We need a six-axis arc welding robot arm, complete with wire feeder and torch, for machine builders who fit it into their own welding cells. Together they take about 400 a year. They weld brackets and frames on tables 750 mm high, and want to weld on those tables with the tool face level, out to 1,250 mm from the robot's centre. Ratings are 6 kg at the tool face, torch included, and 1,438 mm reach to the wrist. The load's centre may lie 100 mm beyond the tool face and 80 mm off its axis, and a hard stop triples its weight, so count on 180 N. It should repeat within 0.1 mm, turn 150° each way, and move at 150°/s on the three big axes and 300°/s at the wrist.

The tool face is ISO 9409-1-40-4-M6. Cell floors have four M20 anchors on a 320 mm square, and the whole thing has to stay under 250 kg. The customer's rack supplies 200 V three-phase servo power, 2.9 kW in all. Welding is 350 A at 60% duty, with spatter and grinding dust about, and welding voltage must never reach the arm itself. The arm may not drop when power fails. If the controls run away at full speed, the three big axes must still be stopped safely. Plugs get mixed up on site, so make that impossible. Torch cables wear out, and an operator should be able to change one in 15 minutes.

Aim for 15,000 dollars each in parts and labour. We're a foundry and machine shop. There is 80,000 dollars for all the tooling, and two fitters build every arm.

---

**What the wrist and the table ask**

I start at the tool face, because every kilogram there is paid for at each joint behind it. I also start at the table, because it sets the height.

With the tool face level over a 750 mm table, the bend axis stands 130 + 310 = 440 mm higher, at 1,190 mm. I split the reach into 160 mm from swivel to shoulder, 530 mm of lower arm, and a forearm of 740 mm that runs 110 mm above the elbow: 160 + 530 + √(740² + 110²) = 1,438 mm. With its base on the floor, the shoulder would be at 360 mm and the wire would reach only 1,176 mm out. A 450 mm pedestal lifts the shoulder to 810 mm, and the wire reaches 1,424 mm. So there is a pedestal: a 220 mm square tube with 8 mm walls, welded between two plates, all S235. It needs no tooling.

**Where the motors go**

The elbow motor could sit at the shoulder and work the elbow through a parallel link. That takes motor and reducer, 6.5 kg, off the elbow and saves 6.5 × 9.81 × 0.53 = 34 N m at the shoulder. It also adds a rod and more bearings, and limits how far the arm folds. The shoulder can carry 34 N m, so the motor goes on the elbow axis.

The lower arm stands beside the turret and elbow housing, not in a fork. Each joint then needs only its reducer's own bearings, and each motor comes out on the other side under a cap. The price is twist, because the arm's middle is 75 mm off the robot's centre plane. The arm is therefore a closed box with 10 mm walls.

For the bend, a 102 mm motor on the axis would stick out beside the seam. I lay it across the forearm 120 mm further back, with a toothed belt. For the twist, a shaft and bevel gears from the forearm would add play. A 50 W motor in the wrist itself weighs 0.53 kg and costs the bend only 0.3 N m. It needs its own room, so the twist axis lies 44 mm ahead of the bend axis.

**Torque, axis by axis**

The six motors are 750, 1,300, 500, 150, 150 and 50 W, which is exactly 2.9 kW. Available torque is motor torque × ratio × efficiency, capped by the reducer.

- Swivel: 230 N m rated, 690 peak. The stretched arm has an estimated 50 kg m², so 690 / 50 = 13.8 rad/s², and 170°/s is reached in 0.22 s.
- Shoulder: 400 N m rated. With estimated link masses the stretched arm asks about 320.
- Elbow: 154 N m rated against about 106.
- Bend: the load lies √(124² + 230²) = 261 mm from the axis, so 6 × 9.81 × 0.261 = 15.4 N m, or 16.5 with the wrist's own weight. The unit is rated 24. At 180 N the total is about 50, against a peak of 51.
- Roll: the same 16.5 N m against 30.
- Twist: 6 × 9.81 × 0.08 = 4.7 N m against 5.4.

The big axes get cycloidal reducers, about 121:1 from motor to joint, for little play and high shock load. The wrist gets strain wave units, which are lighter. The swivel reducer is hollow, with its motor set to one side on a 22:82 gear pair, so that the cables can rise through the middle.

**Castings and plates**

Pressure dies for links this size would use up the tooling money after one or two of them. At 400 a year I sand-cast instead, with 1.5° draft and 3 mm on machined faces. Base and turret are cast iron: cheap, stiff, and low down. Every casting beyond the shoulder is aluminium A356, since each kilogram at the elbow costs the shoulder 5.2 N m, and iron weighs 2.7 times as much.

The forearm tube is 78 mm outside and 62 inside. The 59 N payload at the bend axis, 547 mm from the root, bends it 0.04 mm at about 1 MPa, so stiffness sizes it, not strength.

Nine M10 screws hold the lower arm to the shoulder reducer. At 45 kN each and a friction of 0.12 they hold 9 × 45,000 × 0.12 × 0.045 = 2,190 N m, against 1,029 peak. Their heads would press on bare aluminium with over 400 MPa, so a 4 mm C45 ring lies under them. A pin clocks each output. On the three big axes a spigot already centres the piece, so the pin stands in a radial slot and the two fits cannot fight.

Flat covers, the roll motor's bracket and the stop lever are laser-cut. Hubs, axle and guard tubes are turned. None of these needs a die.

**Stopping a runaway**

Urethane blocks are to stop the three big axes. On the swivel, a fixed post with a 40 mm block on each side would take 10° + 32° of the circle at the lug's radius, and the lug itself 17°. That leaves ±150° with no overrun. A lever that the lug tips over, and then presses into a block on either side, gives ±170°.

The elbow's folded end is set by the shoulder. With the forearm turned down by an angle φ from square to the lower arm, its axis passes the shoulder's at 110 + 530 × cos φ. If the range ended at 85°, a fully squeezed block would let the forearm run to 94°, where 73 mm are left, and the shoulder's barrel and the forearm tube need 95 + 39 = 134. So the range ends at 74°, and the spent block holds the forearm at about 83°. That leaves 175 mm against 95 + 72 = 167, even with the forearm's side covers turned inward. Over the table it costs nothing: the wrist still folds to 345 mm from the shoulder, and with the tool face level the bend axis stands 1,190 − 810 = 380 mm above it.

**Cables, gas and welding current**

A torch cable through the wrist would look tidy, but its 36 mm plug cannot pass the 24 mm way through the roll axis. I keep it outside. The feeder sits behind the elbow on a 20° slope, so the wire is pushed only along the forearm. From the turret it would have to pass two more moving joints. To change the cable, the operator undoes a union nut, two screws at the cable eye and two at the torch clamp, and moves the small leads over. A dowel keys the new torch.

The 70 mm² welding cable also runs outside: 350 × √0.6 = 271 A, or 3.9 A/mm². The feeder stands on phenolic laminate, with bushes round its screws that run on through the laminate, and the torch has an insulating sleeve.

Motor and encoder leads rise through a 30 mm guard tube in the swivel. A separate harness with a plug at each end crosses shoulder and elbow, so the part that flexes most is replaced from outside. The three sockets on the base differ in size.

**Building and servicing**

The fitters build swivel, elbow, wrist and forearm as separate units. Looms are tested on the bench, then drawn through the guard tubes plug by plug. The roll belt is tensioned from outside the housing by a cone screw. Grease enters the three big reducers on one side and leaves on the other.

**Check against the brief**

- Payload: rated torque met with the torch counted in. The tilt that 180 N puts on the twist reducer's bearing, 180 × 0.148 = 27 N m, is to be checked against the maker's limit and tested. With 6 kg on top of the torch the twist would need about 5.8 N m, over its rating.
- Reach: met, 1,438 mm; 1,424 mm over the table.
- Turning: met, 170° each way.
- Speed: met, 170°/s at the slowest big axis and 370°/s at the slowest wrist axis, where the roll motor runs at 5,920 of its 6,000 rpm.
- Tool face and anchors: met, four M6 on a 40 mm circle and four M20 on a 320 mm square.
- Supply: not shown. The motors' 2.9 kW leaves out their losses, which are to be worked out.
- Mass: met, 226 kg against 250.
- Repeatability: to be tested. The swivel's gear pair has 0.12 mm of play, or 0.12 × 1,438 / (51.25 × 32.54) = 0.10 mm at the wrist, and must mesh closer.
- Power failure: every motor has a spring brake; its hold at full stretch is to be tested.
- Runaway: missed. Swivel, shoulder and elbow blocks should take the energy by estimate (360 J against 220 on the swivel, 335 against 280 on the shoulder, 180 against 85 on the elbow), still to be tested. But a shoulder motor that still drives adds 1,029 × 0.0225 / 0.123 = 188 J. On the swivel the lug moves about twice as far as the block is squeezed, so its motor adds some 690 × 2 × 0.020 / 0.146 = 189 J. Both blocks must grow, or limit switches cut these drives first. With the elbow folded and the lower arm upright or leaning back, the forearm clears the shoulder even when its block is fully squeezed, though a wrist bent inward can still strike the turret. With the lower arm down in front, the forearm can still swing into turret or pedestal, and a stop early enough to prevent that would put the near part of the table out of reach. The manual therefore demands guards that keep everybody out of the cell at full speed. Guards don't stop the arm, so this stays open: the buyer is to be asked for a separate monitor in the rack that cuts the drives in time.
- Welding voltage: to be tested. Feeder and torch are insulated. At the feeder's screws, bushes that ended in the tray would leave only 2 mm of surface between live and earthed metal, and grinding dust can bridge that. They run on through the laminate, so the shortest way is its full thickness, 8 mm.
- Dust and spatter: to be tested. Of the covers, only the motor lid has a gasket. The fitters bed the others in sealant, and the manual has it renewed whenever one comes off.
- Plugs: met outside the covers. The base's sockets differ in size. The harness has the same shell at both ends, and with the same keying its two plugs would fit either socket; only the right-angled one would show which end is which. So the elbow's socket and its plug are ordered with their inserts in another position than the turret's. The encoder board's four plugs aren't keyed in the model yet, and must be.
- Torch cable in 15 minutes: to be tested.
- Cost and tooling: not costed. Sand castings, laser-cut plates, one motor type for roll and bend, and the outside torch cable serve them. Ten patterns and all parts are to be priced, and the build timed: two fitters at 1,800 hours a year have nine hours per arm between them.

Four margins are thin. At 180 N the bend uses about 50 of its 51 N m peak. The roll bearing sees an estimated 250 N m of tilt and allows 258. Both rest on estimated weights; if the weighed parts exceed them, larger units are needed. The harness bends at the elbow to about 73 mm radius, where I want 70. The elbow housing has thick places fed through thinner walls, so the first casting is to be sawn through.

design.py (build123d, millimetres) builds the pieces and their assembly, and ends with product, the parts list, where each made piece names the folder of its shop programs. Its other words: bodies: what moves as one, the first standing still; joins: how the copies of a body hold; joints: a tree, each at 0 in the pose drawn; flexible: thin and springy; stops: copies that meet at the end of a range; couples: gears, screws, belts and cables; followers: pushed along until they touch; cables: drawn only; order: each copy with the way it comes from, and how far; show: about six seconds of the product at work; stands: false if it is held, hung or bolted down; mounted: what a wall, door or bench holds; pushed: stays until it is moved on; in_place: wound, tied or threaded where it sits; yearly: how many are made in a year; spec: the ratings, loads, sizes and flows of such a product; turn: leaves its place by turning; drives: what moves each axis; tools: tool points with their payload; unit: two parts of one bought reducer or screw. Part 1 of 6:

FILE: design.py
"""Six-axis arc welding robot, 6 kg, 1438 mm reach, on its pedestal, with wire feeder and torch."""

import math
from collections import namedtuple
from functools import cache

from build123d import *


# ---- Skeleton. Each link is drawn with the lower arm upright, the forearm toward -x and the wrist hanging down.
PEDESTAL_H = 450
SHOULDER_X, SHOULDER_Z = -160, 360
ARM_L = 530
ROLL_Z = 110
FOREARM_L = 740
TWIST_X = -44
FLANGE_Z = -130
TIP_L = 310  # flange to wire tip, on the twist axis
PAYLOAD_AT = (-80, 0, -100)  # from the flange: the furthest that the payload's centre of mass may lie
SHOULDER_POSE, ELBOW_POSE, BEND_POSE = 35, 4, -19
SWIVEL_RANGE, SHOULDER_RANGE, ELBOW_RANGE = (-170, 170), (-155, 90), (-74, 165)
ROLL_RANGE, BEND_RANGE, TWIST_RANGE = (-180, 180), (-50, 180), (-200, 200)

# ---- House sizes
DRAFT = 1.5
STOCK = 3  # on the machined faces of castings
PRINT_L = 25  # core prints
LEAD_IN = 0.5
PLAY, WIDE_PLAY = 0.04, 0.14  # a spigot in its seat, under and over 120 mm
PITCH = {3: 0.5, 4: 0.7, 5: 0.8, 6: 1, 8: 1.25, 10: 1.5, 12: 1.5, 16: 2, 20: 1.5}  # M12 and M20 are the fine threads of glands and plugs
CLEAR = {3: 3.4, 4: 4.5, 5: 5.5, 6: 6.6, 8: 9, 10: 11, 16: 18}
CAP_HEAD = {3: (5.5, 2.5), 4: (7, 3), 5: (8.5, 4), 6: (10, 5), 8: (13, 6), 10: (16, 8), 16: (24, 14)}  # ISO 4762: head, key
UP = (Align.CENTER, Align.CENTER, Align.MIN)
DOWN = (Align.CENTER, Align.CENTER, Align.MAX)


def polar(r, angle, centre=(0, 0)):
    return centre[0] + r * math.cos(math.radians(angle)), centre[1] + r * math.sin(math.radians(angle))


def ring(pcd, count, start=0, centre=(0, 0)):
    return [polar(pcd / 2, start + 360 * k / count, centre) for k in range(count)]


def grid(us, vs):
    return [(u, v) for u in us for v in vs]


def facing(way, level, spots=((0, 0),)):
    """Places on a face that looks along way, at that level; spots are the other two coordinates. Their z points out of the work."""
    k = "XYZ".index(way[1])
    normal = tuple(int(way[0] + "1") * (i == k) for i in range(3))
    return [Plane((*s[:k], level, *s[k:]), (0, 1, 0) if k == 0 else (1, 0, 0), normal).location for s in spots]


def lifted(places, height):
    return [p * Pos(0, 0, height) for p in places]


def on(frame, spots, height=0):
    return [frame * Pos(*s, height) for s in spots]


def oblong(u0, u1, v0, v1, r):
    return [(u0 + r, v0 + r, r), (u1 - r, v0 + r, r), (u1 - r, v1 - r, r), (u0 + r, v1 - r, r)]


def cast_seat(spot, angle, y):
    """A place at y on a drafted flank, which passes the parting at spot (x, z) and looks toward angle."""
    x, z = polar(-abs(y) * math.tan(math.radians(DRAFT)), angle, spot)
    return Pos(x, y, z) * Rot(0, 90 - angle, 0) * Rot(-math.copysign(DRAFT, y), 0, 0)


def flank(spot, angle, length, r):
    """The two corners of a band that bound such a flank."""
    return [(*polar(side * (length / 2 - r), angle + 90, polar(-r, angle, spot)), r) for side in (-1, 1)]


# A machined feature. drill, tap and ream go down from their places; seat (round), spot (a spot face), bore (a fitted seat with its lead-in),
# slot (length, width) and flat (length, width, corner) clear what stands above them. cored: the opening that is there before.
Cut = namedtuple("Cut", "kind places size depth cored", defaults=[0])

# ---- Bought drives
Motor = namedtuple("Motor", "watts square corner flange pcd screw pilot pilot_h shaft shaft_l length encoder_d encoder_l grams rpm", defaults=[5000])
SWIVEL_MOTOR = Motor(750, 80, 104, 8, 90, 5, 70, 5, 14, 30, 138, 62, 24, 3100)
SHOULDER_MOTOR = Motor(1300, 100, 130, 10, 115, 8, 95, 5, 19, 35, 150, 62, 24, 5900)
ELBOW_MOTOR = Motor(500, 80, 104, 8, 90, 5, 70, 5, 16, 35, 128, 62, 24, 2700)
WRIST_MOTOR = Motor(150, 40, 54, 5, 46, 3, 30, 2.5, 8, 24, 102, 36, 16, 800, 6000)
TWIST_MOTOR = Motor(50, 38, 51, 5, 45, 3, 30, 2.5, 6, 20, 84, 36, 16, 530)
KEY = {14: (5, 2.3), 16: (5, 2.3), 19: (6, 2.8)}  # DIN 6885: width, depth in the hub
SHAFT_FLAT = 0.5
Cycloid = namedtuple("Cycloid", "d spigot pcd screw out_d out_pcd out_screw rated grams")
SWIVEL_GEAR = Cycloid(222, 186, 204, 8, 150, 118, 10, 490, 14600)
SHOULDER_GEAR = Cycloid(159, 135, 147, 6, 118, 90, 10, 412, 6300)
ELBOW_GEAR = Cycloid(133, 113, 123, 5, 96, 74, 8, 245, 3800)
SEAL_CORD, SEAL_GAP, THIN_CORD, THIN_GAP, THIN_GROOVE = 2, 1.6, 1.5, 1.2, 2  # O-rings, squeezed by a fifth
# Shoulder and elbow share one stack along y: seat, motor plate, reducer flange, output face, web of the lower arm
SEAT_Y, PLATE_T, PLATE_WEB, CASE_T, OUTPUT_Y, WEB_T = 12, 22, 17, 22, 88, 14
RIM_Y = 28
CASE_SCREWS = 16
INPUT_GEAR_END = 68
CLAMP_RING_T = 4  # steel, between the output screws and the lower arm
GREASE_PORT_Z, SHOULDER_PORT_TURN, ELBOW_PORT_TURN = 10, -3.5 * 360 / CASE_SCREWS, -7.5 * 360 / CASE_SCREWS  # between two case screws
# The end stops are urethane blocks, which may be squeezed to half their thickness. What an axis brings is at full speed and reach, with payload, rotor
# and gravity
Buffer = namedtuple("Buffer", "length width t")
SWIVEL_BUFFER = Buffer(60, 25, 40)  # takes 360 J, and the swivel brings 220
FRONT_BUFFER, REAR_BUFFER = Buffer(50, 25, 45), Buffer(70, 30, 30)  # take 335 and 375 J, and the shoulder brings 280 and 245
ELBOW_BUFFER = Buffer(50, 20, 30)  # takes 180 J, and the elbow brings 85; fully squeezed, it still keeps the folded forearm off the shoulder
BUFFER_FLOOR, BUFFER_M, BUFFER_TAP, BUFFER_NUT_M, BUFFER_NUT_L = 8, 6, 14, 8, 10
OVERRUN = 1.5  # degrees from the end of a range to its stop
# Dowels clock every reducer's output and the torch holder
Pin = namedtuple("Pin", "d length")
OUTPUT_PIN, GUIDE_PIN, LOCATING_PIN, TWIST_PIN = Pin(8, 16), Pin(6, 20), Pin(4, 10), Pin(3, 8)
PIN_SLOT_PLAY, PIN_SLOT_RUN = 0.02, 1  # a dowel's room across and along its slot
DIAMOND_D, DIAMOND_L, DIAMOND_LAND, DIAMOND_W = 3.97, 4.5, 1.2, 3.4  # the head of the pins that slip into the roll and bend reducers
ZERO_D, WRIST_ZERO_D = 6, 4  # each axis has a pair of reamed holes, which a gauge lines up to zero its encoder


def dowelled(places, pin, spare=0):
    """Holes for half a pin; the piece that slips over it has some depth to spare."""
    return Cut("ream", places, pin.d, pin.length / 2 + spare)


def slotted(places, pin, through=0):
    """Where a spigot or another dowel centres the piece, a dowel only clocks it: its slot points at that centre, along the x of its place."""
    depth = (through or pin.length / 2) + 1
    return Cut("slot", [p * Rot(0, 0, 90) for p in lifted(places, -depth)], (pin.d + PIN_SLOT_RUN, pin.d + PIN_SLOT_PLAY), depth)


def hole_and_slot(places, pin):
    """For the piece that slips over two dowels."""
    return [dowelled(places[:1], pin, 1), slotted(places[1:], pin)]


def output_pin_spot(gear, centre=(0, 0)):
    return [polar(gear.out_pcd / 2, 0, centre)]


def output_spots(gear, centre=(0, 0)):
    """Three groups of three, between the reducer's crankshafts."""
    return [s for start in (37, 60, 83) for s in ring(gear.out_pcd, 3, start, centre)]


def crank_r(gear):
    return 0.175 * gear.out_d


def grease_well(gear):
    """The recess over the first stage; its O-ring lies inside the ring of screws."""
    return gear.out_pcd - CLEAR[gear.out_screw] - 3


def motor_spots(motor):
    return ring(motor.pcd, 4, 45)


# ---- Pedestal
FLOOR_PLATE, ANCHOR_PITCH, ANCHOR_D, END_PLATE_T = 380, 320, 22, 20
VENT_SPOTS, UNFACED_D, WELD_STOCK = ring(100, 4, 45), 160, 2  # the top is faced after welding, round the hollow of the base
COLUMN, COLUMN_WALL, COLUMN_R = 220, 8, 20
COLUMN_L = PEDESTAL_H - 2 * END_PLATE_T

# ---- Base
FOOT, FOOT_T, FOOT_R, FOOT_PITCH = 300, 22, 22, 250
FOOT_SPOTS = grid(*[(-FOOT_PITCH / 2, FOOT_PITCH / 2)] * 2)
DOWEL_D, DOWEL_L, DOWEL_IN, DOWEL_SPOTS = 10, 30, 14, [(-90, 125), (90, -125)]
BASE_R, BASE_H, BASE_PARTING = 130, 140, 12
DECK_UNDER, DECK_TOP = 62, 80
LEDGE_UNDER, SWIVEL_ZERO_R = 126, 141  # the holes in the base's ledge and the turret's lug line up at -90 degrees
# Near either end of the swivel's range the turret's lug tips a trailing lever over, and beyond it presses that lever into a buffer. The lever swings
# freely on a shoulder screw, whose shoulder is let into the base. A full stop puts 20 kN on the lug and 11 kN on the pivot
LEVER_Y, LEVER_Z, LEVER_T, LEVER_HALF, LEVER_LEAN, LEVER_PLAY = 133, 54, 25, 27, 10, 0.5
LEVER_FLANK, LEVER_HEAD, LEVER_HEAD_HALF, LEVER_HEAD_R = 88, 104, 16, 6
LEVER_SEAT = facing("+Y", LEVER_Y, [(0, LEVER_Z)])[0]
PIVOT_D, PIVOT_L, PIVOT_M, PIVOT_THREAD = 20, 40, 16, 22  # ISO 7379
PIVOT_IN = PIVOT_L - LEVER_T - LEVER_PLAY
PIVOT_SEAT = LEVER_SEAT * Pos(0, 0, -PIVOT_IN)
RIB_FACE, RIB_BACK, RIB_END, STOP_RIB_TOP, SWIVEL_BUFFER_Z = LEVER_HALF + SWIVEL_BUFFER.t, 84, 163, 138, 106
STOP_RIB = [(RIB_FACE, 82, 6), (92, 82, 6), (RIB_BACK + 2, RIB_END - 6, 6), (RIB_FACE, RIB_END - 6, 6)]
SWIVEL_BUFFER_SPOT = (LEVER_Y + SWIVEL_BUFFER.width / 2, SWIVEL_BUFFER_Z)
SWIVEL_BUFFERS = [facing(way, x, [SWIVEL_BUFFER_SPOT])[0] * Rot(0, 0, 90) for way, x in (("-X", RIB_FACE), ("+X", -RIB_FACE))]
RIB_SCREWS = [facing(way, x, [SWIVEL_BUFFER_SPOT])[0] for way, x in (("+X", RIB_BACK), ("-X", -RIB_BACK))]
GREASE_DRAIN_ANGLE, GREASE_DRAIN_Z, GREASE_WAY_R = 143, 70, 44  # the swivel's grease enters above the reducer and leaves under it
GREASE_OUT = Rot(0, 0, GREASE_DRAIN_ANGLE) * facing("+X", BASE_R + 1, [(0, GREASE_DRAIN_Z)])[0]
PORT = Pos(176, 0, 72) * Rot(0, 50, 0)  # sloping face of the connector box
PORT_W, PORT_PLATE_T = 150, 4
PORT_SPOTS = grid((-53, 53), (-60, 0, 60))
# Flange sockets and their plugs: MIL-DTL-5015 shells 28, 20 and 18 on the base, and MIL-DTL-26482 shell 22 on the arm
Shell = namedtuple("Shell", "nose back flange pitch ring")
POWER_SHELL, ENCODER_SHELL, FEEDER_SHELL = Shell(44.5, 41, 50.8, 39.7, 50), Shell(31.8, 29, 38.1, 29.4, 37), Shell(28.6, 25, 34.9, 27, 34)
HARNESS_SHELL = Shell(34.9, 33, 39.7, 31.8, 38)
SOCKET_BACK, SOCKET_T, SOCKET_NOSE, PLUG_GRIP, PLUG_END = -14, 3, 18, 10, 48
POWER_SPOT, ENCODER_SPOT, FEEDER_SPOT, GAS_SPOT = (8, -22), (13, 30), (-25, 30), (-29, -4)
BASE_SOCKETS = [(POWER_SPOT, POWER_SHELL), (ENCODER_SPOT, ENCODER_SHELL), (FEEDER_SPOT, FEEDER_SHELL)]
EARTH_SPOT, EARTH_CLIP_SPOT = (-53, -30), PORT_SPOTS[3]


def socket_spots(shell, centre=(0, 0)):
    return grid(*[(c - shell.pitch / 2, c + shell.pitch / 2) for c in centre])


PORT_SOCKET_SPOTS = [s for spot, shell in BASE_SOCKETS for s in socket_spots(shell, spot)]
LOOM_D, LOOM_CLIP_X, LOOM_CLIP_Y, LOOM_CLIP_Z = 26, 78, 23, 46  # the loom is clamped on both sides of the swivel
LOOM_CLIP_SEAT = facing("-Z", LOOM_CLIP_Z, [(LOOM_CLIP_X, LOOM_CLIP_Y)])[0]
GUARD_D, GUARD_FLANGE_T, CARRIER_BORE, GUARD_SEAL_Z = 35, 5, 37, 7
GUARD_GROOVE = CARRIER_BORE - 2 * THIN_GAP
GUARD_SPOTS = ring(50, 4, 45)
TOP_PLATE_VENTS = [Cut("drill", facing("+Z", END_PLATE_T + WELD_STOCK, VENT_SPOTS), CLEAR[6], END_PLATE_T + WELD_STOCK + 1)]
TOP_PLATE_THREADS = [Cut("tap", facing("+Z", END_PLATE_T, FOOT_SPOTS), 16, END_PLATE_T + 4)]
TOP_PLATE_DOWELS = [Cut("ream", facing("+Z", END_PLATE_T, DOWEL_SPOTS), DOWEL_D, DOWEL_IN)]
DRAIN_SPOTS = ring(172, 6, 30)  # they drain the reducer's well, and hold the base while it is machined
BASE_DRAINS = [Cut("drill", facing("+Z", DECK_TOP + 4, DRAIN_SPOTS), CLEAR[6], 28)]
BASE_GREASE_WAY = [Cut("tap", [GREASE_OUT], 12, 16), Cut("drill", [GREASE_OUT], 9, BASE_R - GREASE_WAY_R + 7)]
BASE_RIB_HOLES = [Cut("drill", RIB_SCREWS, CLEAR[BUFFER_NUT_M], RIB_BACK - RIB_FACE + 1)]
BASE_CUTS = [
    Cut("seat", facing("+Z", BASE_H), 312, STOCK + 1, 220),
    Cut("bore", facing("+Z", DECK_TOP), SWIVEL_GEAR.out_d, 4),
    Cut("seat", facing("+Z", DECK_TOP - SEAL_GAP), grease_well(SWIVEL_GEAR), SEAL_GAP),
    Cut("drill", facing("+Z", DECK_TOP, [polar(GREASE_WAY_R, GREASE_DRAIN_ANGLE)]), 8, DECK_TOP - GREASE_DRAIN_Z),
    slotted(facing("+Z", DECK_TOP, output_pin_spot(SWIVEL_GEAR)), OUTPUT_PIN),
    Cut("spot", facing("+Z", FOOT_T, FOOT_SPOTS), 34, 3),
    Cut("drill", facing("+Z", FOOT_T, FOOT_SPOTS), CLEAR[16], FOOT_T + 0.3),
    Cut("drill", facing("+Z", DECK_TOP, output_spots(SWIVEL_GEAR)), CLEAR[10], 22),
    Cut("ream", facing("+Z", BASE_H, [(-SWIVEL_ZERO_R, 0)]), ZERO_D, 9),
    Cut("flat", facing("-Z", 0), (FOOT + 30, FOOT + 30, 32), STOCK + 1),
    Cut("ream", facing("-Z", 0, DOWEL_SPOTS), DOWEL_D + 0.05, 17),
    Cut("seat", facing("-Z", DECK_UNDER), 140, STOCK + 1),
    Cut("seat", [LOOM_CLIP_SEAT], 24, STOCK + 1),
    Cut("tap", [LOOM_CLIP_SEAT], 6, 12),
    Cut("bore", facing("-Z", DECK_TOP + 1), CARRIER_BORE, DECK_TOP - DECK_UNDER + 1),
    Cut("tap", facing("-Z", DECK_UNDER, GUARD_SPOTS), 4, 9),
    Cut("flat", [PORT], (140, PORT_W + 30, 10), STOCK + 2),
    Cut("tap", on(PORT, PORT_SPOTS + [EARTH_SPOT]), 5, 9),
    Cut("flat", facing("+Y", LEVER_Y, [(0, LEVER_Z + 2)]), (76, 60, 9), 9),
    Cut("flat", facing("+Y", LEVER_Y, grid((12 - RIB_FACE, RIB_FACE - 12), [SWIVEL_BUFFER_Z + 2])), (24, 88, 11), RIB_END - LEVER_Y),
    Cut("flat", facing("+Y", LEVER_Y + 4, grid((-12 - RIB_BACK, RIB_BACK + 12), [SWIVEL_BUFFER_Z])), (24, 32, 9), RIB_END - LEVER_Y - 4),
    Cut("flat", facing("+Y", FOOT / 2 - 2, [(0, BASE_PARTING)]), (56, 44, 9), 18),  # where the runner is milled off
    Cut("bore", [PIVOT_SEAT], PIVOT_D, PIVOT_IN),
    Cut("tap", [PIVOT_SEAT], PIVOT_M, PIVOT_THREAD + 10),
]
PORT_PLATE_CUTS = [Cut("tap", facing("+Z", PORT_PLATE_T, PORT_SOCKET_SPOTS), 3, 7)]

# ---- Swivel drive
SWIVEL_FLANGE_Z, GEAR_CASE_Z, GEAR_CASE_H, GEAR_CASE_ROOF = 108, 130, 40, 12
TURRET_SEAT = GEAR_CASE_Z + GEAR_CASE_H
SWIVEL_CASE_SPOTS = ring(SWIVEL_GEAR.pcd, 6)
MODULE, PINION_TEETH, WHEEL_TEETH, BACKLASH = 1.25, 22, 82, 0.06
WHEEL_Z, WHEEL_T, WHEEL_BORE, PINION_T, PINION_L, PINION_SET_Z = 142, 12, 44, 14, 23, 18.5
WHEEL_SPOTS = ring(60, 6)
SWIVEL_MOTOR_ANGLE = -30
SWIVEL_MOTOR_AT = Rot(0, 0, SWIVEL_MOTOR_ANGLE) * Pos(MODULE * (PINION_TEETH + WHEEL_TEETH) / 2, 0, 0)
LIP_SEAL_D, LIP_SEAL_T = 52, 7
GREASE_ANGLE, GREASE_Z = 30, 21
GREASE_IN = Rot(0, 0, GREASE_ANGLE) * facing("+X", (SWIVEL_GEAR.d - WIDE_PLAY) / 2, [(0, GREASE_Z)])[0]
# Turned pieces: the z at which they begin, then (diameter, z at which that step ends) outside and inside
Turned = namedtuple("Turned", "start outside inside")
SWIVEL_GUARD = Turned(-GUARD_FLANGE_T, [(62, 0), (CARRIER_BORE - PLAY, 15), (GUARD_D - PLAY, TURRET_SEAT - DECK_UNDER + 3)],
    [(30, TURRET_SEAT - DECK_UNDER + 3)])
GEAR_CASE = Turned(0, [(SWIVEL_GEAR.d - WIDE_PLAY, GEAR_CASE_H)],
    [(SWIVEL_GEAR.spigot, 8), (170, GEAR_CASE_H - GEAR_CASE_ROOF), (42, GEAR_CASE_H - LIP_SEAL_T - 1), (LIP_SEAL_D, GEAR_CASE_H)])
CENTRE_GEAR = Turned(0, [(MODULE * (WHEEL_TEETH + 2), WHEEL_T)], [(WHEEL_BORE, WHEEL_T)])
PINION = Turned(0, [(MODULE * (PINION_TEETH + 2), PINION_T), (24, PINION_L)], [(SWIVEL_MOTOR.shaft, PINION_L)])
SWIVEL_GUARD_CUTS = [Cut("drill", facing("-Z", -GUARD_FLANGE_T, GUARD_SPOTS), CLEAR[4], 6)]
GEAR_CASE_HOLES = [Cut("drill", facing("+Z", GEAR_CASE_H, SWIVEL_CASE_SPOTS), CLEAR[8], GEAR_CASE_H + 0.5), Cut("tap", [GREASE_IN], 6, 8),
    Cut("drill", [GREASE_IN], 4, 28)]
GEAR_CASE_CUTS = [
    Cut("seat", lifted([SWIVEL_MOTOR_AT], GEAR_CASE_H - THIN_GAP), SWIVEL_MOTOR.pilot + 2 * THIN_GROOVE, THIN_GAP),
    Cut("bore", lifted([SWIVEL_MOTOR_AT], GEAR_CASE_H - GEAR_CASE_ROOF - 1), SWIVEL_MOTOR.pilot, GEAR_CASE_ROOF + 1 - THIN_GAP),
    Cut("tap", on(SWIVEL_MOTOR_AT, motor_spots(SWIVEL_MOTOR), GEAR_CASE_H), 5, 7.5),  # blind: grease lies behind
]
CENTRE_GEAR_CUTS = [Cut("drill", facing("+Z", WHEEL_T, WHEEL_SPOTS), CLEAR[4], WHEEL_T + 0.5),
    Cut("seat", facing("+Z", WHEEL_T / 2, WHEEL_SPOTS), 8, WHEEL_T / 2)]
PINION_CUTS = [Cut("tap", facing("+Y", 12, [(0, PINION_SET_Z)]), 4, 7)]

# ---- Turret
SHOULDER = (SHOULDER_X, SHOULDER_Z)
TURRET_R, TURRET_UNDER, DRUM_TOP, TURRET_WALL = 128, 143, 207, 16
LUG_W, LUG_H, LUG_ROOT_R = 44, 30, 6  # the swivel's stop lug reaches up to the thick ring over the reducer's seat
DRUM_THREAD = Rot(0, 0, -106) * facing("+X", TURRET_R, [(0, 157)])[0]  # a spare thread under the drum's tab
BARREL_R, BARREL_RIM, BARREL_RIM_Y, CHEEK_Y, SHOULDER_CAP_Y = 95, 4, -6, -103, -108
BOX_END, BOX_NEAR, BOX_FAR, BOX_UNDER, BOX_TOP = 178, -98, 32, 201, 325
LID_L, LID_W, LID_H, LID_T = 178, 126, 18, 5
GASKET_T, GASKET_ENDS, GASKET_SIDES = 3, 17, 7  # closed-cell foam under the lid
LID_SPACER = (4.3, 8, 2)  # the lid's screws draw it down on these, and so squeeze the gasket by a third
LID_SEAT = Pos(88, (BOX_NEAR + BOX_FAR) / 2, BOX_TOP)
LID_AT = LID_SEAT * Pos(0, 0, LID_SPACER[2])
LID_RIM, LID_SPOTS = oblong(-LID_L / 2, LID_L / 2, -LID_W / 2, LID_W / 2, 8), grid((-82, 82), (-44, 44))
# The arm is lifted without its pedestal, on slings of 1 m or more that are set to hold the foot level: the far eye carries 115 kg and the tray's eye 35,
# and the near eye steadies it. Lifting pose, which keeps it clear of the slings: swivel 90, shoulder -45, elbow 45, roll 90, bend 0
EYE_SPOTS, EYE_Z = [(-24, -80), (-24, -14)], 356
OUTRIGGER_Y, OUTRIGGER_T, OUTRIGGER = -107, 6, oblong(68, 288, 260, 312, 4)
OUTRIGGER_PAD, OUTRIGGER_SPOTS, OUTRIGGER_CLIP = (108, 286), grid((82, 135), (271, 301)), (262, 298)
NAME_PLATE, NAME_PLATE_SPOTS = oblong(-8, 36, 220, 308, 2), [(14, 226), (14, 302)]
TURRET_SOCKET = facing("-X", -130, [(-23, 222)])[0]
NECK_FAR, NECK_WALL, BOX_WALL, LOOM_CLAMP_Z = 9, 10, 9, 226
BOX_TIE_SEAT, BOX_END_WALL = cast_seat((BOX_END + 1, 268), 0, -44), BOX_WALL + 1  # the swivel's loom unplugs under the lid
TURRET_GLAND = facing("+Y", NECK_FAR, [(-60, 226)])[0]
BOX_CLIP_SEAT, DRUM_CLIP_SEAT = facing("-Z", BOX_UNDER - 2, [(166, 0)])[0], facing("+Y", TURRET_R + 2, [(0, 180)])[0]
HORN_R, HORN_ANGLE, HORN_W, HORN_Y = 123, 97, 24, 13  # the lower arm's boss, which meets the shoulder's front buffer
SHOULDER_ZERO_R = 106
SHOULDER_CAP_PCD, ELBOW_CAP_PCD, CAP_T = 143, 132, 5
SHOULDER_MOTOR_TURN = 30  # its plugs look down into the turret
TURRET_VENTS = [polar(SWIVEL_GEAR.pcd / 2, angle) for angle in (30, 90, 150)]  # they hold the turret while it is machined
HORN_STOP_ANGLE, FRONT_BUFFER_Y, STOP_SEAT_Y = HORN_ANGLE - SHOULDER_RANGE[0] + OVERRUN, 23, 36
FRONT_STOP = (polar(HORN_W / 2 + FRONT_BUFFER.t, HORN_STOP_ANGLE + 90, polar(HORN_R, HORN_STOP_ANGLE, SHOULDER)), HORN_STOP_ANGLE - 90)
DRUM_LEDGE = (20, 44, 196)  # its inner corner; leaning back, the lower arm lands with its belly on a buffer there
SHOULDER_BUFFERS = [cast_seat(*FRONT_STOP, FRONT_BUFFER_Y), cast_seat((63, DRUM_LEDGE[2]), 90, 66)]
TURRET_HOLES = [Cut("tap", SHOULDER_BUFFERS, BUFFER_M, BUFFER_TAP), Cut("tap", [TURRET_GLAND], 12, NECK_WALL + 3), Cut("tap", [DRUM_THREAD], 8, 9),
    Cut("drill", [BOX_TIE_SEAT], CLEAR[5], BOX_END_WALL + 1),
    Cut("drill", facing("+Y", BOX_FAR, [(0, LOOM_CLAMP_Z)]), CLEAR[5], BOX_WALL + 1), Cut("tap", on(TURRET_SOCKET, socket_spots(HARNESS_SHELL)), 3, 7)]
TURRET_CUTS = [
    Cut("seat", facing("-Z", TURRET_UNDER), 270, 9, 205),
    Cut("bore", facing("-Z", TURRET_SEAT), SWIVEL_GEAR.d, TURRET_SEAT - TURRET_UNDER, 178),
    Cut("seat", facing("-Z", TURRET_SEAT - 6, [polar(119, GREASE_ANGLE)]), 30, 22),  # a notch for the grease gun
    Cut("tap", facing("-Z", TURRET_SEAT, SWIVEL_CASE_SPOTS), 8, 16),
    Cut("drill", facing("-Z", TURRET_SEAT, TURRET_VENTS), CLEAR[6], 40),
    Cut("seat", [BOX_CLIP_SEAT], 30, STOCK + 1),
    Cut("tap", [BOX_CLIP_SEAT], 6, 14),
    Cut("ream", facing("-Z", TURRET_UNDER + 1, [(0, -SWIVEL_ZERO_R)]), ZERO_D, LUG_H + 1),
    Cut("tap", facing("-Y", CHEEK_Y, NAME_PLATE_SPOTS), 3, 6.5),
    Cut("seat", facing("-Y", SHOULDER_CAP_Y, [SHOULDER]), 162, STOCK + 1, 126),
    Cut("tap", facing("-Y", SHOULDER_CAP_Y, ring(SHOULDER_CAP_PCD, 4, 45, SHOULDER)), 4, 9),
    Cut("flat", facing("-Y", OUTRIGGER_Y, [OUTRIGGER_PAD]), (100, 70, 10), STOCK + 1),
    Cut("tap", facing("-Y", OUTRIGGER_Y, OUTRIGGER_SPOTS), 6, 22),
    Cut("seat", facing("+Y", RIM_Y, [SHOULDER]), 2 * BARREL_R + 2, STOP_SEAT_Y - RIM_Y + 1, 128),
    Cut("bore", facing("+Y", SEAT_Y, [SHOULDER]), SHOULDER_GEAR.d, RIM_Y - SEAT_Y, 128),
    Cut("tap", facing("+Y", SEAT_Y, ring(SHOULDER_GEAR.pcd, CASE_SCREWS, -SHOULDER_MOTOR_TURN, SHOULDER)), 6, 16),
    Cut("seat", facing("+Y", SEAT_Y + 2, [polar(88, -SHOULDER_MOTOR_TURN - SHOULDER_PORT_TURN, SHOULDER)]), 24, 18),  # for the grease gun
    Cut("ream", facing("+Y", HORN_Y - 2, [polar(SHOULDER_ZERO_R, HORN_ANGLE, SHOULDER)]), ZERO_D, 20),
    Cut("seat", [DRUM_CLIP_SEAT], 26, STOCK + 1),
    Cut("tap", [DRUM_CLIP_SEAT], 6, 12),
    Cut("flat", [LID_SEAT * Pos(8, 0, 0)], (LID_L + 20, LID_W + 30, 10), STOCK + 3),
    Cut("tap", on(LID_SEAT, LID_SPOTS), 4, 9),
    Cut("seat", facing("+Z", EYE_Z, EYE_SPOTS), 48, 16),
    Cut("tap", facing("+Z", EYE_Z, EYE_SPOTS), 10, 20),
    Cut("flat", [TURRET_SOCKET], (44, 46, 9), 8),
    Cut("seat", lifted([TURRET_SOCKET], -34), HARNESS_SHELL.back + 1, 34),
]
LID_BOARD = Pos(47, 0, 0)
BOARD_L, BOARD_W, BOARD_T, BOARD_HOLE = 46, 88, 1.6, 3.2
BOARD_SPOTS = grid((-18, 18), (-39, 39))
CELL_HOLDER_SPOTS, CELL_HOLDER_HOLE = [(-6, -23.2), (6, 23.2)], 2.6
LID_CUTS = [
    Cut("flat", facing("-Z", 0), (LID_L + 24, LID_W + 24, 32), STOCK + 1),
    Cut("drill", facing("-Z", 0, LID_SPOTS), CLEAR[4], LID_T + 1),
    Cut("tap", [LID_BOARD * p for p in facing("-Z", 0, BOARD_SPOTS)], 3, 8),
]


def cap_cuts(pcd):
    return [Cut("seat", facing("-Z", 0), pcd + 20, STOCK + 1, pcd - 40), Cut("drill", facing("-Z", 0, ring(pcd, 4, 45)), CLEAR[4], CAP_T + 1)]


def motor_plate(gear, motor):
    return Turned(0, [(gear.d - WIDE_PLAY, PLATE_T)], [(motor.pilot + 2 * THIN_GROOVE, THIN_GAP), (motor.pilot, PLATE_WEB), (gear.spigot, PLATE_T)])


def grease_port(gear, turn):
    """Grease enters by the motor plate's rim, crosses the reducer and leaves by the lower arm's web"""
    return Rot(0, 0, turn) * facing("+X", (gear.d - WIDE_PLAY) / 2, [(0, GREASE_PORT_Z)])[0]


def motor_plate_cuts(gear, motor, turn):
    """The motor's threads are blind: grease lies behind."""
    return [Cut("drill", facing("-Z", 0, ring(gear.pcd, CASE_SCREWS)), CLEAR[gear.screw], PLATE_T + 0.5),
        Cut("tap", facing("-Z", 0, motor_spots(motor)), motor.screw, motor.flange + 2), Cut("tap", [grease_port(gear, turn)], 6, 8),
        Cut("drill", [grease_port(gear, turn)], 4, (gear.d - motor.pilot) / 2 + 1)]


# ---- Lower arm
ELBOW = (0, ARM_L)
ARM_OUTLINE = [(0, 0, 80), (-352, 232, 481), (*ELBOW, 70), (-323, 286, -325)]
ARM_NEAR, ARM_PARTING, ARM_FAR, ARM_COVER_Y, HUB_NEAR, ARM_WALL = 40, 58, 111, 117, 31, 10
BELLY_X = 114  # the core ends here, and leaves a thicker wall where the arm meets its rear buffer
ARM_HUBS = [((0, 0), 91, SHOULDER_GEAR), (ELBOW, 78, ELBOW_GEAR)]
HUB_COVER_D, HUB_COVER_PCD, COVER_T = 134, 124, 2
CABLE_COVER_AT, CABLE_COVER = (60, 275), oblong(-36, 36, -112, 112, 20)
CABLE_COVER_SPOTS = grid((-29, 29), (-90, 0, 90))
HATCH_AT, HATCH, HATCH_Y = (57, 265), oblong(-37, 37, -47, 47, 6), 38
HATCH_SPOTS = grid((-31, 31), (-41, 41))
ARM_PLUG_SPOTS = [(60, 418), (2, 400)]
ARM_CLIP_SPOTS = [(70, 135), (50, 415)]
HARNESS_CLIP_LEANS = (0, 18)  # the upper clip aims the harness forward, so that its loop bends alike at both ends of the elbow's range
ELBOW_ZERO_R = 90
HORN = [corner for side in (-90, 90) for corner in flank(polar(HORN_W / 2 + 1, HORN_ANGLE + side, polar(HORN_R, HORN_ANGLE)), HORN_ANGLE + side,
    FRONT_BUFFER.length + 2, 5)]
CABLE_COVER_PLACE, HATCH_PLACE = facing("+Y", ARM_COVER_Y, [CABLE_COVER_AT])[0], facing("-Y", HATCH_Y, [HATCH_AT])[0]
LOWER_ARM_CUTS = [
    *[cut for centre, r, gear in ARM_HUBS for cut in (
        Cut("seat", facing("+Y", ARM_COVER_Y, [centre]), HUB_COVER_D + 10, STOCK + 1, 104),
        Cut("seat", facing("+Y", OUTPUT_Y + WEB_T, [centre]), gear.out_pcd + 20, STOCK + 1),
        Cut("drill", facing("+Y", OUTPUT_Y + WEB_T, output_spots(gear, centre)), CLEAR[gear.out_screw], WEB_T + 6),
        Cut("tap", facing("+Y", ARM_COVER_Y, ring(HUB_COVER_PCD, 4, 45, centre)), 4, 10),
        Cut("tap", facing("+Y", OUTPUT_Y + WEB_T, [polar(crank_r(gear), 0, centre)]), 12, WEB_T + 2),  # grease out
        Cut("bore", facing("-Y", OUTPUT_Y, [centre]), gear.out_d, 4),
        slotted(facing("-Y", OUTPUT_Y, output_pin_spot(gear, centre)), OUTPUT_PIN),
        Cut("seat", facing("-Y", OUTPUT_Y + SEAL_GAP, [centre]), grease_well(gear), SEAL_GAP))],
    Cut("flat", [CABLE_COVER_PLACE], (84, 236, 10), STOCK + 1),
    Cut("tap", on(CABLE_COVER_PLACE, CABLE_COVER_SPOTS), 4, 9),
    Cut("seat", facing("+Y", ARM_COVER_Y, ARM_CLIP_SPOTS), 26, STOCK + 1),
    Cut("tap", facing("+Y", ARM_COVER_Y, ARM_CLIP_SPOTS), 6, 22),
    Cut("flat", facing("+Y", ARM_PARTING - 9, [(0, -99.7)]), (60, 20, 9), 30),  # where the runner is milled off
    Cut("flat", [HATCH_PLACE], (90, 110, 10), STOCK + 1),
    Cut("tap", on(HATCH_PLACE, HATCH_SPOTS), 3, 14),
    Cut("ream", facing("-Y", HORN_Y, [polar(SHOULDER_ZERO_R, HORN_ANGLE)]), ZERO_D, 10),
    Cut("ream", facing("-Y", ARM_NEAR, [(0, ARM_L - ELBOW_ZERO_R)]), ZERO_D, 6),
    Cut("seat", facing("-Y", HATCH_Y, ARM_PLUG_SPOTS), 28, STOCK + 1),
    Cut("tap", facing("-Y", HATCH_Y, ARM_PLUG_SPOTS), 12, 17),
]

# ---- Elbow housing and roll drive
ELBOW_BOSS_R, ELBOW_CAP_Y, PANEL_Y, HOUSING_NEAR, HOUSING_FAR, HOUSING_WALL = 75, -80, -72, -57, 27, 7
HOUSING_FRONT, HOUSING_BACK, HOUSING_TOP, ROLL_BARREL_R, ROLL_NECK_R = -180, 68, 171, 62, 55
SLOPE = Pos(-85, 0, 168) * Rot(0, 20, 0)  # the face that carries the feeder
SLOPE_SPOTS = grid((10, 151), (-42, 12))
ROLL_AXIS = (0, ROLL_Z)
ROLL_SEAT = facing("-X", -163, [ROLL_AXIS])[0]
# Strain wave units, belts and pulleys
Wave = namedtuple("Wave", "d flange pcd screws screw body out_d out_z out_pcd out_screws out_screw out_depth pin")
ROLL_GEAR = Wave(115, 9, 102, 12, 4, 90, 76, 21, 57, 12, 4, 6, (28.5, 0))  # its bearing allows 258 N m of tilt; the payload at 3 g gives 250
BEND_GEAR = Wave(82, 5, 76, 8, 3, 68, 40, 18, 29, 4, 5, 13.5, (14.5, 0))
TWIST_GEAR = Wave(58, 8, 51, 4, 3, 45, 30, 29, 17, 6, 3, 7.5, polar(10.5, 15))
ROLL_INPUT_Z, ROLL_INPUT_D, ROLL_BORE, ROLL_INPUT_SPOTS, ROLL_INPUT_THREAD = -33.5, 42, 29, ring(35.5, 6), 4.5
BELT_PITCH, BELT_W, PULLEY_FACE, PULLEY_RIM, PULLEY_HUB = 3, 9, 10.3, 1.2, 7.5  # HTD 3M
PULLEY_L = PULLEY_FACE + 2 * PULLEY_RIM
ROLL_TEETH, ROLL_MOTOR_TEETH, BEND_TEETH = 48, 40, 24  # the roll motor's pulley has no flanges, and slides into its belt
ROLL_MOTOR_X, ROLL_MOTOR_SPOT = -106, (-26, 64.5)
ROLL_CENTRES, ROLL_BELT_TURN = math.dist(ROLL_MOTOR_SPOT, ROLL_AXIS), math.degrees(math.atan2(ROLL_Z - ROLL_MOTOR_SPOT[1], ROLL_MOTOR_SPOT[0]))
# A cup on the back of the reducer keeps the leads off the roll pulley and its screws. The belt leaves it by a window
ROLL_BACK_Z, SHIELD_D, SHIELD_L, SHIELD_WALL, SHIELD_FOOT, SHIELD_WINDOW, SHIELD_THREAD = -27.5, 55, 23, 1.5, 2, 6, 5
SHIELD_SEAT, SHIELD_SPOTS = Rot(0, 0, ROLL_BELT_TURN) * facing("-Z", ROLL_BACK_Z)[0], ring(64, 3, 60)
PULLEY_SHIELD = Turned(0, [(72, SHIELD_FOOT), (SHIELD_D, SHIELD_L)], [(SHIELD_D - 2 * SHIELD_WALL, SHIELD_L - SHIELD_WALL), (ROLL_BORE, SHIELD_L)])
SHIELD_HOLES = [Cut("drill", facing("-Z", 0, SHIELD_SPOTS), CLEAR[3], SHIELD_FOOT + 1)]
SHIELD_CUTS = [Cut("flat", facing("+X", SHIELD_WINDOW, [(0, (SHIELD_FOOT + SHIELD_L - SHIELD_WALL) / 2)]),
    (SHIELD_D + 20, SHIELD_L - SHIELD_WALL - SHIELD_FOOT, 9), SHIELD_D / 2 - SHIELD_WINDOW)]
BRACKET_Y, BRACKET_T, BRACKET_R, BRACKET_HALF, BRACKET_END = 16, 4, 4, 21, -40
BRACKET_STEP, BRACKET_NECK, BRACKET_TOP, BRACKET_FOOT = 73, 94, 103, -84
# The belt is tensioned from outside: a slide's two pins run in a slot and keep the bracket square, and a cone screw wedges it down
SLIDE_SPOT, SLIDE_TRAVEL, SLIDE_SCREWS, SLIDE_PINS = (-58, 88), 4, [(-11, 0), (11, 0)], [(0, -8), (0, 8)]
SLIDE_SEAT, BRACKET_SEAT = [facing("+Y", y, [SLIDE_SPOT])[0] for y in (RIM_Y, BRACKET_Y)]
WEDGE_SEAT = facing("+Y", RIM_Y, [(-46, BRACKET_TOP + 2.5)])[0]
ELBOW_SOCKET_SPOT = (-113, 126)
ELBOW_SOCKET = facing("+Y", 61, [ELBOW_SOCKET_SPOT])[0]
WRIST_LOOM_D, WRIST_LOOM_SPOT = 14, (-62, 123)
ROOF_CLIP_SEAT = cast_seat((-128, HOUSING_TOP), 90, -7)
ELBOW_GLANDS = facing("+X", HOUSING_BACK - 1.5, [(-37, 60), (-16, 60)])
BELT_PLUG = facing("-Y", HOUSING_NEAR - 2, [(-104, 130)])[0]
ROD_D, ROD_Z, ROD_IN, ROD_FLAT, ROD_FLAT_L, ROD_LUG_TOP = 8, 178, 26, 0.5, 22, 191
ROD_FLAT_Z = ROD_Z + ROD_D / 2 - ROD_FLAT
ROD_FOOT = facing("-X", HOUSING_FRONT, [(0, ROD_Z)])[0]
ROD_SCREW_SPOTS = [(HOUSING_FRONT + x, 0) for x in (9, 20)]  # two screws clamp the rod by its flat
ELBOW_STOPS = [((-98.5, 76), 0), ((-151.36, 8.27), -54)]  # the flanks of the lower arm meet these buffers
ELBOW_STOP_Y = 65
ELBOW_BUFFERS = [cast_seat(*stop, ELBOW_STOP_Y) for stop in ELBOW_STOPS]
ELBOW_STOP_BLOCK = [flank(*ELBOW_STOPS[1], ELBOW_BUFFER.length + 6, 5)[0], flank(*ELBOW_STOPS[1], ELBOW_BUFFER.length + 40, 20)[1],
    *flank(*ELBOW_STOPS[0], ELBOW_BUFFER.length + 2, 5), (-160, 86, 12)]
ELBOW_HOUSING_HOLES = [Cut("tap", facing("+Z", ROD_LUG_TOP, ROD_SCREW_SPOTS), 6, 12), Cut("tap", ELBOW_BUFFERS, BUFFER_M, BUFFER_TAP),
    Cut("tap", [ROOF_CLIP_SEAT], 6, 15)]
ELBOW_HOUSING_CUTS = [
    Cut("seat", facing("+Y", RIM_Y), 2 * ELBOW_BOSS_R + 8, STOCK + 1, 102),
    Cut("bore", facing("+Y", SEAT_Y), ELBOW_GEAR.d, RIM_Y - SEAT_Y, 102),
    Cut("tap", facing("+Y", SEAT_Y, ring(ELBOW_GEAR.pcd, CASE_SCREWS)), 5, 13),
    Cut("seat", facing("+Y", SEAT_Y + 2, [polar(72, 180 - ELBOW_PORT_TURN)]), 24, 18),  # for the grease gun
    Cut("ream", facing("+Y", RIM_Y, [(0, -ELBOW_ZERO_R)]), ZERO_D, RIM_Y + 4),
    Cut("flat", on(SLIDE_SEAT, [(0, -3)]), (54, 58, 9), STOCK + 1),
    Cut("slot", on(BRACKET_SEAT, SLIDE_SCREWS, -STOCK), (GUIDE_PIN.d + SLIDE_TRAVEL, GUIDE_PIN.d), RIM_Y - BRACKET_Y + STOCK),
    Cut("slot", lifted([BRACKET_SEAT], -STOCK), (math.dist(*SLIDE_PINS) + GUIDE_PIN.d + SLIDE_TRAVEL, GUIDE_PIN.d + PLAY), RIM_Y - BRACKET_Y + STOCK),
    Cut("tap", [WEDGE_SEAT], 8, 17),
    Cut("drill", facing("+Y", HOUSING_FAR, [WRIST_LOOM_SPOT]), CLEAR[5], HOUSING_WALL + 1),
    Cut("flat", on(ELBOW_SOCKET, [(0, -3)]), (56, 54, 9), STOCK + 1),
    Cut("seat", lifted([ELBOW_SOCKET], -41), HARNESS_SHELL.back + 1, 41),
    Cut("tap", on(ELBOW_SOCKET, socket_spots(HARNESS_SHELL)), 3, 7),
    Cut("seat", facing("-Y", ELBOW_CAP_Y), 2 * ELBOW_BOSS_R + 4, STOCK + 1, 98),
    Cut("tap", facing("-Y", ELBOW_CAP_Y, ring(ELBOW_CAP_PCD, 4, 45)), 4, 9),
    Cut("seat", [BELT_PLUG], 30, STOCK + 1),
    Cut("tap", [BELT_PLUG], 12, 16),
    Cut("ream", facing("-Y", -ROLL_BARREL_R - 1, [(HOUSING_FRONT + 5, ROLL_Z)]), WRIST_ZERO_D, 6),
    Cut("seat", facing("-X", HOUSING_FRONT, [ROLL_AXIS]), 172, 7, 78),
    Cut("seat", [ROLL_SEAT], ROLL_GEAR.d + 1, 17, 78),
    Cut("bore", lifted([ROLL_SEAT], -20), ROLL_GEAR.body, 20, 78),
    Cut("tap", on(ROLL_SEAT, ring(ROLL_GEAR.pcd, ROLL_GEAR.screws)), ROLL_GEAR.screw, 12),
    Cut("ream", [ROD_FOOT], ROD_D, ROD_IN),
    Cut("flat", on(SLOPE, [(76, -15)]), (210, 110, 10), 8),
    Cut("flat", on(SLOPE, [(51, BRACKET_Y - 12)], -86), (66, 24, 11), 86),
    Cut("tap", on(SLOPE, SLOPE_SPOTS), 6, 12),
    Cut("seat", ELBOW_GLANDS, 20, 5),
    Cut("tap", ELBOW_GLANDS, 12, 10),
]
ROOT_D, ROOT_PCD, ROOT_T, ROOT_PILOT, ROLL_HUB_T, ROLL_HUB_TOP, SPIGOT_L = 112, 98, 11, 70, 9, 14.5, 2
ROOT_SPOTS, ROOT_PIN_SPOT = ring(ROOT_PCD, 8, 22.5), (ROOT_PCD / 2, 0)  # two screws between each pair of ribs
ROLL_HUB_SPOTS, ROLL_GUARD_SPOTS = ring(ROLL_GEAR.out_pcd, ROLL_GEAR.out_screws, 45), ring(38, 3, 60)
ROLL_HUB = Turned(-SPIGOT_L, [(ROOT_D, ROLL_HUB_T), (ROOT_PILOT - PLAY, ROLL_HUB_TOP)], [(ROLL_GEAR.out_d, 0), (ROLL_BORE, ROLL_HUB_TOP)])
ROLL_HUB_CUTS = [Cut("drill", facing("+Z", ROLL_HUB_TOP, ROLL_HUB_SPOTS), CLEAR[4], 15), Cut("tap", facing("+Z", ROLL_HUB_T, ROOT_SPOTS), 5, 13),
    Cut("tap", facing("+Z", ROLL_HUB_TOP, ROLL_GUARD_SPOTS), 3, 7), dowelled(facing("+Z", ROLL_HUB_T, [ROOT_PIN_SPOT]), LOCATING_PIN),
    dowelled(facing("-Z", 0, [ROLL_GEAR.pin]), LOCATING_PIN)]
ROLL_HUB_ZERO = [Cut("ream", facing("-X", -ROOT_D / 2, [(0, 4)]), WRIST_ZERO_D, 5)]
ROLL_GUARD_T = 3
ROLL_GUARD = Turned(-86, [(ROLL_BORE - 2, -12), (ROLL_BORE - PLAY, 0), (48, ROLL_GUARD_T)], [(24, ROLL_GUARD_T)])
ROLL_GUARD_CUTS = [Cut("drill", facing("+Z", ROLL_GUARD_T, ROLL_GUARD_SPOTS), CLEAR[3], ROLL_GUARD_T + 1)]

ROLL_BRACKET_CUTS = [
    Cut("tap", on(facing("+X", ROLL_MOTOR_X, [ROLL_MOTOR_SPOT])[0], motor_spots(WRIST_MOTOR)), 3, BRACKET_T + 2),
    Cut("tap", on(BRACKET_SEAT, SLIDE_SCREWS), 5, BRACKET_T + 2),
    Cut("ream", on(BRACKET_SEAT, SLIDE_PINS), GUIDE_PIN.d, BRACKET_T + 1),
]

# ---- Forearm, from the bend axis toward the elbow
ROOT_X = FOREARM_L + ROLL_SEAT.position.X - ROLL_GEAR.out_z - ROLL_HUB_T
HEAD_R, HEAD_L, HEAD_Y, FORK_Y, FORK_END, TUBE_R, TUBE_BORE = 46, 122, 48, 28, 76, 39, 62
BEND_SEAT_Y, BEND_CENTRES, BEND_PLATE_T = -40, 120, 3
BEND_PLATE_SPOTS = grid((-15, 15), (-27, 27))
SIDE_COVER_SPOTS, SIDE_COVER_T, SIDE_COVER_H = grid((42, HEAD_L), (-40, 40)), 4, 24
BEARING_BORE, BEARING_D, BEARING_T, BEARING_Y = 40, 52, 7, 34
BEARING_FLOAT = 0.5  # the outer ring slides in its H7 seat, and the reducer alone locates the wrist along its axis
BACK_FACE_R, BACK_FACE_D, BACK_FACE_W, BACK_FACE_SWEEP = 67, 50, 8, 34  # the seats of the root's screw heads
COUPLING_X, COUPLING_SEAT_Y, COUPLING_BOSS_Y, CLAMP_FOOT = 470, 45, 23, 10  # the wrist's loom unplugs inside the root
HEAD_CLIP_SEAT, BEND_ZERO_SPOT = facing("+Y", HEAD_Y, [(80, 11)])[0], (-35, 0)
FOREARM_CUTS = [
    *[cut for way, y in (("-Y", -HEAD_Y), ("+Y", HEAD_Y)) for cut in (
        Cut("flat", facing(way, y, [(HEAD_L / 2, 0)]), (HEAD_L + 2 * HEAD_R + 10, 2 * HEAD_R + 10, 32), STOCK + 1),
        Cut("tap", facing(way, y, SIDE_COVER_SPOTS), 3, 8))],
    Cut("seat", facing("-Y", BEND_SEAT_Y), BEND_GEAR.d + 1, HEAD_Y + BEND_SEAT_Y),
    Cut("bore", facing("-Y", 1 - FORK_Y), BEND_GEAR.body, 13),
    Cut("tap", facing("-Y", BEND_SEAT_Y, ring(BEND_GEAR.pcd, BEND_GEAR.screws)), 3, 8.5),
    Cut("flat", facing("-Y", BEND_SEAT_Y, [(BEND_CENTRES, 0)]), (54, 70, 9), HEAD_Y + BEND_SEAT_Y),
    Cut("flat", facing("-Y", 2 - HEAD_Y, [(BEND_CENTRES / 2, 0)]), (90, 34, 9), 2),  # a lane for the belt
    Cut("tap", on(facing("-Y", BEND_SEAT_Y, [(BEND_CENTRES, 0)])[0], BEND_PLATE_SPOTS), 4, 12),
    Cut("bore", facing("+Y", BEARING_Y - BEARING_FLOAT), BEARING_D, HEAD_Y - BEARING_Y + BEARING_FLOAT),
    Cut("seat", facing("+Y", FORK_Y - 1), BEARING_D - 3, 7),
    Cut("ream", facing("+Y", HEAD_Y, [BEND_ZERO_SPOT]), WRIST_ZERO_D, HEAD_Y - FORK_Y + 1),
    Cut("tap", [HEAD_CLIP_SEAT], 4, 10),
    Cut("seat", facing("+X", ROOT_X), ROOT_D + 10, 7, 56),
    Cut("bore", facing("+X", ROOT_X - ROOT_T), ROOT_PILOT, ROOT_T, 56),
    dowelled(facing("+X", ROOT_X, [ROOT_PIN_SPOT]), LOCATING_PIN, 1),
    Cut("drill", facing("+X", ROOT_X, ROOT_SPOTS), CLEAR[5], ROOT_T + 5),
]
FOREARM_HOLES = [Cut("drill", facing("+Y", COUPLING_SEAT_Y, [(COUPLING_X, 0)]), CLEAR[5], 23)]
SIDE_COVER_CUTS = [Cut("flat", facing("-Z", 0, [(HEAD_L / 2, 0)]), (HEAD_L + 2 * HEAD_R + 10, 2 * HEAD_R + 10, 32), STOCK + 1),
    Cut("drill", facing("-Z", 0, SIDE_COVER_SPOTS), CLEAR[3], SIDE_COVER_T + 1)]
BEND_PLATE_CUTS = [Cut("tap", facing("+Z", BEND_PLATE_T, motor_spots(WRIST_MOTOR)), 3, 5)]

# ---- Wrist
WRIST_HALF, WRIST_TOP, WRIST_UNDER, WRIST_HUB_R, TWIST_PLATE_T = 26, 13, -79, 30, 9
TWIST_AXIS = (TWIST_X, 0)
MOTOR_POCKET, MOTOR_POCKET_Z = (42, 41, 8.5), -33  # milled from both ends round the twist motor
FLANGE_POCKET_R, FLANGE_POCKET_H = 4.5, 12  # its corners are tighter round the motor's flange
WRIST_CAP_SPOTS = grid((-21.5, 21.5), (-21.5, 21.5))
AXLE_SPOTS, AXLE_END = ring(BEND_GEAR.out_pcd, BEND_GEAR.out_screws, 45), 46
CIRCLIP_T, CIRCLIP_GROOVE, CIRCLIP_GROOVE_W = 1.75, 37.5, 1.85  # DIN 471, 40
AXLE_BORE = 16
AXLE_LINER = Turned(17, [(AXLE_BORE + 0.2, AXLE_END), (19, AXLE_END + 1.5)], [(13, AXLE_END + 1.5)])
WRIST_BODY_CUTS = [
    Cut("bore", facing("-Y", BEND_SEAT_Y + BEND_GEAR.out_z), BEND_GEAR.out_d, WRIST_HALF + BEND_SEAT_Y + BEND_GEAR.out_z),
    dowelled(facing("-Y", BEND_SEAT_Y + BEND_GEAR.out_z, [BEND_GEAR.pin]), LOCATING_PIN),
    Cut("bore", facing("+Y", WRIST_HALF - SPIGOT_L), 44, SPIGOT_L),
    Cut("seat", facing("+Y", 4), AXLE_BORE + 0.5, WRIST_HALF - SPIGOT_L - 4),
    Cut("ream", facing("+Y", WRIST_HALF, [BEND_ZERO_SPOT, (TWIST_X, -50)]), WRIST_ZERO_D, 2.5),
    Cut("drill", facing("+Y", WRIST_HALF - SPIGOT_L, AXLE_SPOTS), CLEAR[5], 2 * WRIST_HALF - 1),
    Cut("seat", facing("-Z", WRIST_UNDER, [TWIST_AXIS]), 80, 7, 34),
    Cut("bore", facing("-Z", WRIST_UNDER + SPIGOT_L, [TWIST_AXIS]), TWIST_GEAR.d, SPIGOT_L, 34),
    Cut("flat", facing("-Z", MOTOR_POCKET_Z + 1, [TWIST_AXIS]), MOTOR_POCKET, MOTOR_POCKET_Z + 1 - WRIST_UNDER),
    Cut("flat", facing("-Z", WRIST_UNDER + FLANGE_POCKET_H, [TWIST_AXIS]), (*MOTOR_POCKET[:2], FLANGE_POCKET_R), FLANGE_POCKET_H),
    Cut("tap", facing("-Z", WRIST_UNDER + SPIGOT_L, ring(TWIST_GEAR.pcd, TWIST_GEAR.screws, 0, TWIST_AXIS)), 3, 8),
    Cut("flat", facing("+Z", WRIST_TOP, [(TWIST_X - 6, 0)]), (64, 76, 10), 14),
    Cut("flat", facing("+Z", MOTOR_POCKET_Z, [TWIST_AXIS]), MOTOR_POCKET, WRIST_TOP - MOTOR_POCKET_Z),
    Cut("tap", on(Pos(TWIST_X, 0, WRIST_TOP), WRIST_CAP_SPOTS), 3, 7.5),
]
STUB_AXLE = Turned(WRIST_HALF - SPIGOT_L, [(44 - PLAY, BEARING_Y), (BEARING_BORE + 0.01, AXLE_END)], [(AXLE_BORE, AXLE_END)])
STUB_AXLE_CUTS = [Cut("drill", facing("+Z", AXLE_END, AXLE_SPOTS), CLEAR[5], 23)]
TWIST_PLATE = Turned(0, [(TWIST_GEAR.d - PLAY, TWIST_PLATE_T + SPIGOT_L)], [(TWIST_MOTOR.pilot, TWIST_PLATE_T - 1), (38, TWIST_PLATE_T + SPIGOT_L)])
TWIST_PLATE_CUTS = [Cut("drill", facing("-Z", 0, ring(TWIST_GEAR.pcd, TWIST_GEAR.screws)), CLEAR[3], 12),
    Cut("tap", facing("-Z", 0, motor_spots(TWIST_MOTOR)), 3, 6.5)]
# The tool flange is ISO 9409-1-40-4-M6
FLANGE_D, FLANGE_T, FLANGE_RECESS, FLANGE_RECESS_H, PIN_D = 50, 13, 25, 6.5, 6
FLANGE_SPOTS, PIN_SPOT = ring(40, 4, 45), (20, 0)
TOOL_FLANGE = Turned(0, [(FLANGE_D, FLANGE_T + SPIGOT_L)], [(FLANGE_RECESS, FLANGE_RECESS_H), (8, FLANGE_T), (TWIST_GEAR.out_d, FLANGE_T + SPIGOT_L)])
TOOL_FLANGE_SCREWS = facing("-Z", FLANGE_RECESS_H + 3, ring(TWIST_GEAR.out_pcd, TWIST_GEAR.out_screws, -45))  # their heads lie below the recess
